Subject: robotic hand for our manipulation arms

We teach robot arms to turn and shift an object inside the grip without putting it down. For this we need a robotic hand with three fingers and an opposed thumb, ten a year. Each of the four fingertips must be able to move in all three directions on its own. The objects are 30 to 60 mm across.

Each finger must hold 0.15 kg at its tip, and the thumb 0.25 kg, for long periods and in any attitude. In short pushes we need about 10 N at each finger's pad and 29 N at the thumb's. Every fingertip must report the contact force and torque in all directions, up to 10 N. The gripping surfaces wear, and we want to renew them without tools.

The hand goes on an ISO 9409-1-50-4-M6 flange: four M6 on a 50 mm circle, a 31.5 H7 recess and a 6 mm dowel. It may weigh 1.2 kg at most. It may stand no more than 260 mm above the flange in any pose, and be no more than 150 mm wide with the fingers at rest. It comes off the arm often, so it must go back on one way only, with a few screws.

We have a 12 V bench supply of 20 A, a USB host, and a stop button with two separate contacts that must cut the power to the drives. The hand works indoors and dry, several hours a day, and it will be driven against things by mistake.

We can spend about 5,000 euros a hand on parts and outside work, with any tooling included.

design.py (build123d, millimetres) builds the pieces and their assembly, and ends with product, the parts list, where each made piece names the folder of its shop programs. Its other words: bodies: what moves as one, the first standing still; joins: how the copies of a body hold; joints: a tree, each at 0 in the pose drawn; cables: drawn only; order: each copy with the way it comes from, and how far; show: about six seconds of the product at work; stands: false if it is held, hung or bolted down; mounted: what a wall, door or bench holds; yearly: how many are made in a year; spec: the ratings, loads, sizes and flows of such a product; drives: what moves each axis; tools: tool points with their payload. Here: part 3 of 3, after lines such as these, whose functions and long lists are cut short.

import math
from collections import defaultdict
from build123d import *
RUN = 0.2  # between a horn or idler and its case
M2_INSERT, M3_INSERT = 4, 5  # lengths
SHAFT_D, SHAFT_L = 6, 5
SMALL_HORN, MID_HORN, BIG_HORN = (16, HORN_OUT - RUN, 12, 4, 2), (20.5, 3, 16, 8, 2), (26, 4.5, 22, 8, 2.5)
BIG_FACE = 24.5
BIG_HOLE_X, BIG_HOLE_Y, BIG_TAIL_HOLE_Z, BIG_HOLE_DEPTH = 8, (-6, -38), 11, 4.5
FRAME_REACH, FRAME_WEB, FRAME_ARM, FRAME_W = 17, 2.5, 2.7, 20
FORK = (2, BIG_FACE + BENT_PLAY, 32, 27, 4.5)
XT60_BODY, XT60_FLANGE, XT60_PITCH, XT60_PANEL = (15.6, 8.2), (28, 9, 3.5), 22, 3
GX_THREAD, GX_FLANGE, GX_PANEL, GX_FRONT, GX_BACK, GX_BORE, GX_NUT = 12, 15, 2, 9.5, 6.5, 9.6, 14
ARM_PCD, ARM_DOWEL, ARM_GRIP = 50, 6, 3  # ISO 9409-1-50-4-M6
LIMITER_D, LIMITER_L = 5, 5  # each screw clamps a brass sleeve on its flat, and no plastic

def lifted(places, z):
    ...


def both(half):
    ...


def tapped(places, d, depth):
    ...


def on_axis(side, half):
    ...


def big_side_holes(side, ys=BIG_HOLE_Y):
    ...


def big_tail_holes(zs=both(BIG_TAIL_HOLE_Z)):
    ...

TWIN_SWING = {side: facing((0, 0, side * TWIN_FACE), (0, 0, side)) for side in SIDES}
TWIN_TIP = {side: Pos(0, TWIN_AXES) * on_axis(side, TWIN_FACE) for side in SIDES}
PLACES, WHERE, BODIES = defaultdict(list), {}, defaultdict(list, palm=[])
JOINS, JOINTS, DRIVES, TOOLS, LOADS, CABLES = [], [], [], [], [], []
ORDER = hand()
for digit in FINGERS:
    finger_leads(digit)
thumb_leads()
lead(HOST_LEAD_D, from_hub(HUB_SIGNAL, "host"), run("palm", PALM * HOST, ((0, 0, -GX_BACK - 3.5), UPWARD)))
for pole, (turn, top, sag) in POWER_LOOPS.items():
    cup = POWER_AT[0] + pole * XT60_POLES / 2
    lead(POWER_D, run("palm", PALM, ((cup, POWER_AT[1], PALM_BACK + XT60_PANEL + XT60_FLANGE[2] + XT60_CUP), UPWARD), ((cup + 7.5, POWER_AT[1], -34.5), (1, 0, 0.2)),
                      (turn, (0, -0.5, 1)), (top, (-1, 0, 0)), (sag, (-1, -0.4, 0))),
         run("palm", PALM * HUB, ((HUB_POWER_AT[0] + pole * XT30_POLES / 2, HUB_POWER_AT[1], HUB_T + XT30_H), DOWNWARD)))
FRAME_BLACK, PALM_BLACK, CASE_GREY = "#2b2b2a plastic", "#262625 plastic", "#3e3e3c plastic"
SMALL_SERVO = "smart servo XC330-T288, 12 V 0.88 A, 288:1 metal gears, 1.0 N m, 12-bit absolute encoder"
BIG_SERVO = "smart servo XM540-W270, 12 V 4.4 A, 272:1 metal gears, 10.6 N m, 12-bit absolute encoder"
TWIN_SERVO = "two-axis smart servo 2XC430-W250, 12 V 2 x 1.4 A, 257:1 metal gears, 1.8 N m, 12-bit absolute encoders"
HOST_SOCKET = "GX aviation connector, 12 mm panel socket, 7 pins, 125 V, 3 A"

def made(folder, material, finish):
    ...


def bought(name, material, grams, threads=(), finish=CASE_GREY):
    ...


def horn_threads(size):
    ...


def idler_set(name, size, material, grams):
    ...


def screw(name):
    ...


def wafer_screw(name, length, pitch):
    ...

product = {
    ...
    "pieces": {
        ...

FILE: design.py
        "Hub board": made("hub_board", "FR4", "green"),
        "Root saddle": made("root_saddle", "resin", FRAME_BLACK),
        "Finger base frame": made("base_frame", "PA6-GF30", FRAME_BLACK),
        "Finger spacer": made("finger_spacer", "resin", FRAME_BLACK),
        "Tail seat": made("tail_seat", "resin", FRAME_BLACK),
        "Finger tip frame": made("tip_frame", "PA6-GF30", FRAME_BLACK),
        "Thumb fork": made("thumb_fork", "aluminium 5052-H32", "#303030 anodised"),
        "Cross link": made("cross_link", "aluminium 5052-H32", "#303030 anodised"),
        "Cross link spacer": made("cross_link_spacer", "aluminium 5052-H32", "#303030 anodised"),
        "Thumb tip bracket": made("thumb_tip_bracket", "aluminium 5052-H32", "#303030 anodised"),
        "Sensor plate A": made("sensor_plate_a", "resin", "#d2d1c8 plastic"),
        "Sensor plate B": made("sensor_plate_b", "resin", "#d2d1c8 plastic"),
        "Lower sensor board": made("lower_sensor_board", "FR4", "green"),
        "Upper sensor board": made("upper_sensor_board", "FR4", "green"),
        "Elastomer": made("elastomer", "silicone", "clear"),
        "Tip core": made("tip_core", "resin", "#d2d1c8 plastic"),
        "Tip cap": made("tip_cap", "silicone", "#e4e3df rubber"),
        # The plastic case has plain holes for thread-forming screws; the horn is the servo maker's tapped aluminium one
        "Finger servo": bought(SMALL_SERVO, "PA6-GF30", 21.5),
        "Finger servo horn": bought(SMALL_SERVO, "aluminium 6061-T6", 1.5, horn_threads(SMALL_HORN), "#2f2f2e anodised"),
        "Thumb base servo": bought(BIG_SERVO, "aluminium 6061-T6", 158, tapped(big_side_holes(1) + big_side_holes(-1) + big_tail_holes(), 2.5, BIG_HOLE_DEPTH)
                                   + tapped([on_axis(-1, BIG_FACE - BIG_HORN[1] - RUN)], 2.5, SHAFT_L), "#484847 paint"),
        "Thumb base servo horn": bought(BIG_SERVO, "aluminium 6061-T6", 7, horn_threads(BIG_HORN) + tapped([Pos(0, 0, FORK[0])], 3, 9)),
        "Two-axis servo": bought(TWIN_SERVO, "PA6-GF30", 96, tapped(lifted([TWIN_SWING[-1], TWIN_TIP[-1]], -MID_HORN[1] - RUN), 2, SHAFT_L), "#484847 plastic"),
        "Two-axis servo horn": bought(TWIN_SERVO, "aluminium 6061-T6", 3, horn_threads(MID_HORN), "#484847 paint"),
        **idler_set("Small", SMALL_HORN, "PA6-GF30", 0.6),
        **idler_set("Medium", MID_HORN, "PA6-GF30", 1.1),
        **idler_set("Large", BIG_HORN, "aluminium 6061-T6", 5),
        "Power plug": bought("XT60 panel plug, 2 pins, 30 A", "PA6", 5, tapped([Pos(x, 0) for x in both(XT60_PITCH / 2)], 2.5, XT60_FLANGE[2]), "black plastic"),
        "Host socket": bought(HOST_SOCKET, "zinc", 6.3, [{"male": True, "d": GX_THREAD, "pitch": 1, "from": [0, 0, 0], "to": [0, 0, GX_FRONT]}], "nickel"),
        "Host socket nut": bought(HOST_SOCKET, "brass", 1, [{"male": False, "d": GX_THREAD, "pitch": 1, "from": [0, 0, GX_PANEL], "to": [0, 0, GX_PANEL + 2]}], "nickel"),
        **{f"Tapping screw 2x{length}": screw(f"TAPPING 2x{length}") for length in (6, 14)},
        "Wafer tapping screw 2x6": wafer_screw("wafer head thread-forming screw for plastics 2 x 6, cross recess", 6, -0.9),
        "Pan screw M2x5": screw("ISO7045 M2x5"),
        # These carry the joints' reversing torque; a locking compound would crack the resin and the PETG. An M2 that bears on resin takes 0.05 N m, 14 MPa under its head.
        **{f"Pan screw M2x{length}, nylon patch": screw(f"ISO7045 M2x{length}") for length in (4, 10)},
        **{f"Wafer screw M2x{length}, nylon patch": wafer_screw(f"wafer head screw M2 x {length}, cross recess, nylon patch", length, 0.4) for length in (4, 6, 7)},
        "Sunk screw M2x12, nylon patch": screw("ISO10642 M2x12"),
        "Button screw M2.5x6, nylon patch": screw("ISO7380 M2.5x6"),
        "Button screw M3x10, nylon patch": screw("ISO7380 M3x10"),
        "Sunk screw M3x10": screw("ISO10642 M3x10"),
        "Cap screw M3x8": screw("ISO4762 M3x8"),
        "Nut M2": screw("ISO4032 M2"),
        "Insert M2": {"bought": f"INSERT M2x{M2_INSERT}"},
        "Insert M3": {"bought": f"INSERT M3x{M3_INSERT}"},
        "Short insert M2": {"bought": f"INSERT M2x{FRAME_WEB}"},

        "Compression limiter M3": bought(f"compression limiter for M3, knurled brass, heat-set, {LIMITER_D} x {LIMITER_L}", "brass", 0.45, finish="brass"),
        **{name: bought("cable tie 1.8 x 71, nylon, 36 N", "PA6", 0.06, finish="black plastic") for name in ("Cable tie", "Knuckle cable tie", "Tip cable tie")},
    },
    "bodies": dict(BODIES),
    "joins": JOINS,
    "joints": JOINTS,
    "drives": DRIVES,
    "tools": TOOLS,
    # 12 V rail: bench supply -> XT60 plug -> hub board -> 15 A fuse -> blocking transistor (off if the supply is reversed) -> surge diode -> two stop switches in series;
    #   15 A with all servos stalled and no current limit on the thumb's base, 12.5 A with it, 2 A in use.
    #   Each of the six bus leads (JST EH, 3 A a contact) has a slow 3 A fuse of its own, and no contact takes more than one wire.
    #   Three finger leads (2.6 A each at stall) -> spread servo, in at one socket and out at the other -> Y lead -> base servo and tip servo.
    #   Two leads -> both sockets of the thumb's base servo (4.4 A at stall without its current limit, 2.2 A a lead).
    #   One lead -> the two-axis servo (2.8 A).
    #   Each servo has its driver and its encoder inside, and answers on the third wire of its lead. There are no brakes or fans.
    # 3.3 V rail: converter on the hub board, ahead of the stop switches, 0.3 A drawn -> controller, and four seven-wire SPI ribbons -> lower sensor board -> jumper -> upper board.
    #   Each sensor board has three infrared LEDs.
    #   The LEDs have a 2.5 V regulator of their own, which is off for every other frame, so that stray light is measured and taken out; a thermistor gives their drift.
    # GX12 socket: USB to the host (four pins), and the stop button on the bench (a 12 V feed, and a return from each of its two contacts).
    #   Each return holds one switch on, and only above 7 V: a break, or a short to ground or to a USB wire, cuts the drives.
    #   The controller reads both channels, and must close the second switch anew after each stop; that switch ramps the rail up in 2 ms.
    "cables": CABLES,
    "order": ORDER,
    "show": [
        {"move": {"index spread": 12, "ring spread": -12, "thumb swing": 30}, "seconds": 0.8},
        {"move": {"index spread": 0, "ring spread": 0, "thumb swing": 0, "index base": 35, "middle base": 30, "ring base": 35, "index tip": 25, "middle tip": 25, "ring tip": 25, "thumb base": 40, "thumb tip": 12}, "seconds": 1.2},
        {"move": {"index base": 48, "middle base": 40, "ring base": 48, "index tip": 50, "middle tip": 50, "ring tip": 50, "thumb base": 52, "thumb tip": 30}, "seconds": 1},
        {"move": {"index spread": 8, "middle spread": 8, "ring spread": 8, "thumb swing": 12}, "seconds": 0.7},
        {"move": {"index spread": -8, "middle spread": -8, "ring spread": -8, "thumb swing": -12}, "seconds": 0.9},
        {"move": {joint["name"]: 0 for joint in JOINTS}, "seconds": 1.4},
    ],
    "stands": False,
    "mounted": ["Arm plate-1"],
    "spec": {"grams": 900, "volts": 12, "watts": 24, "mates": [["Arm plate-1", f"PCD {ARM_PCD}"]], "loads": LOADS},
}
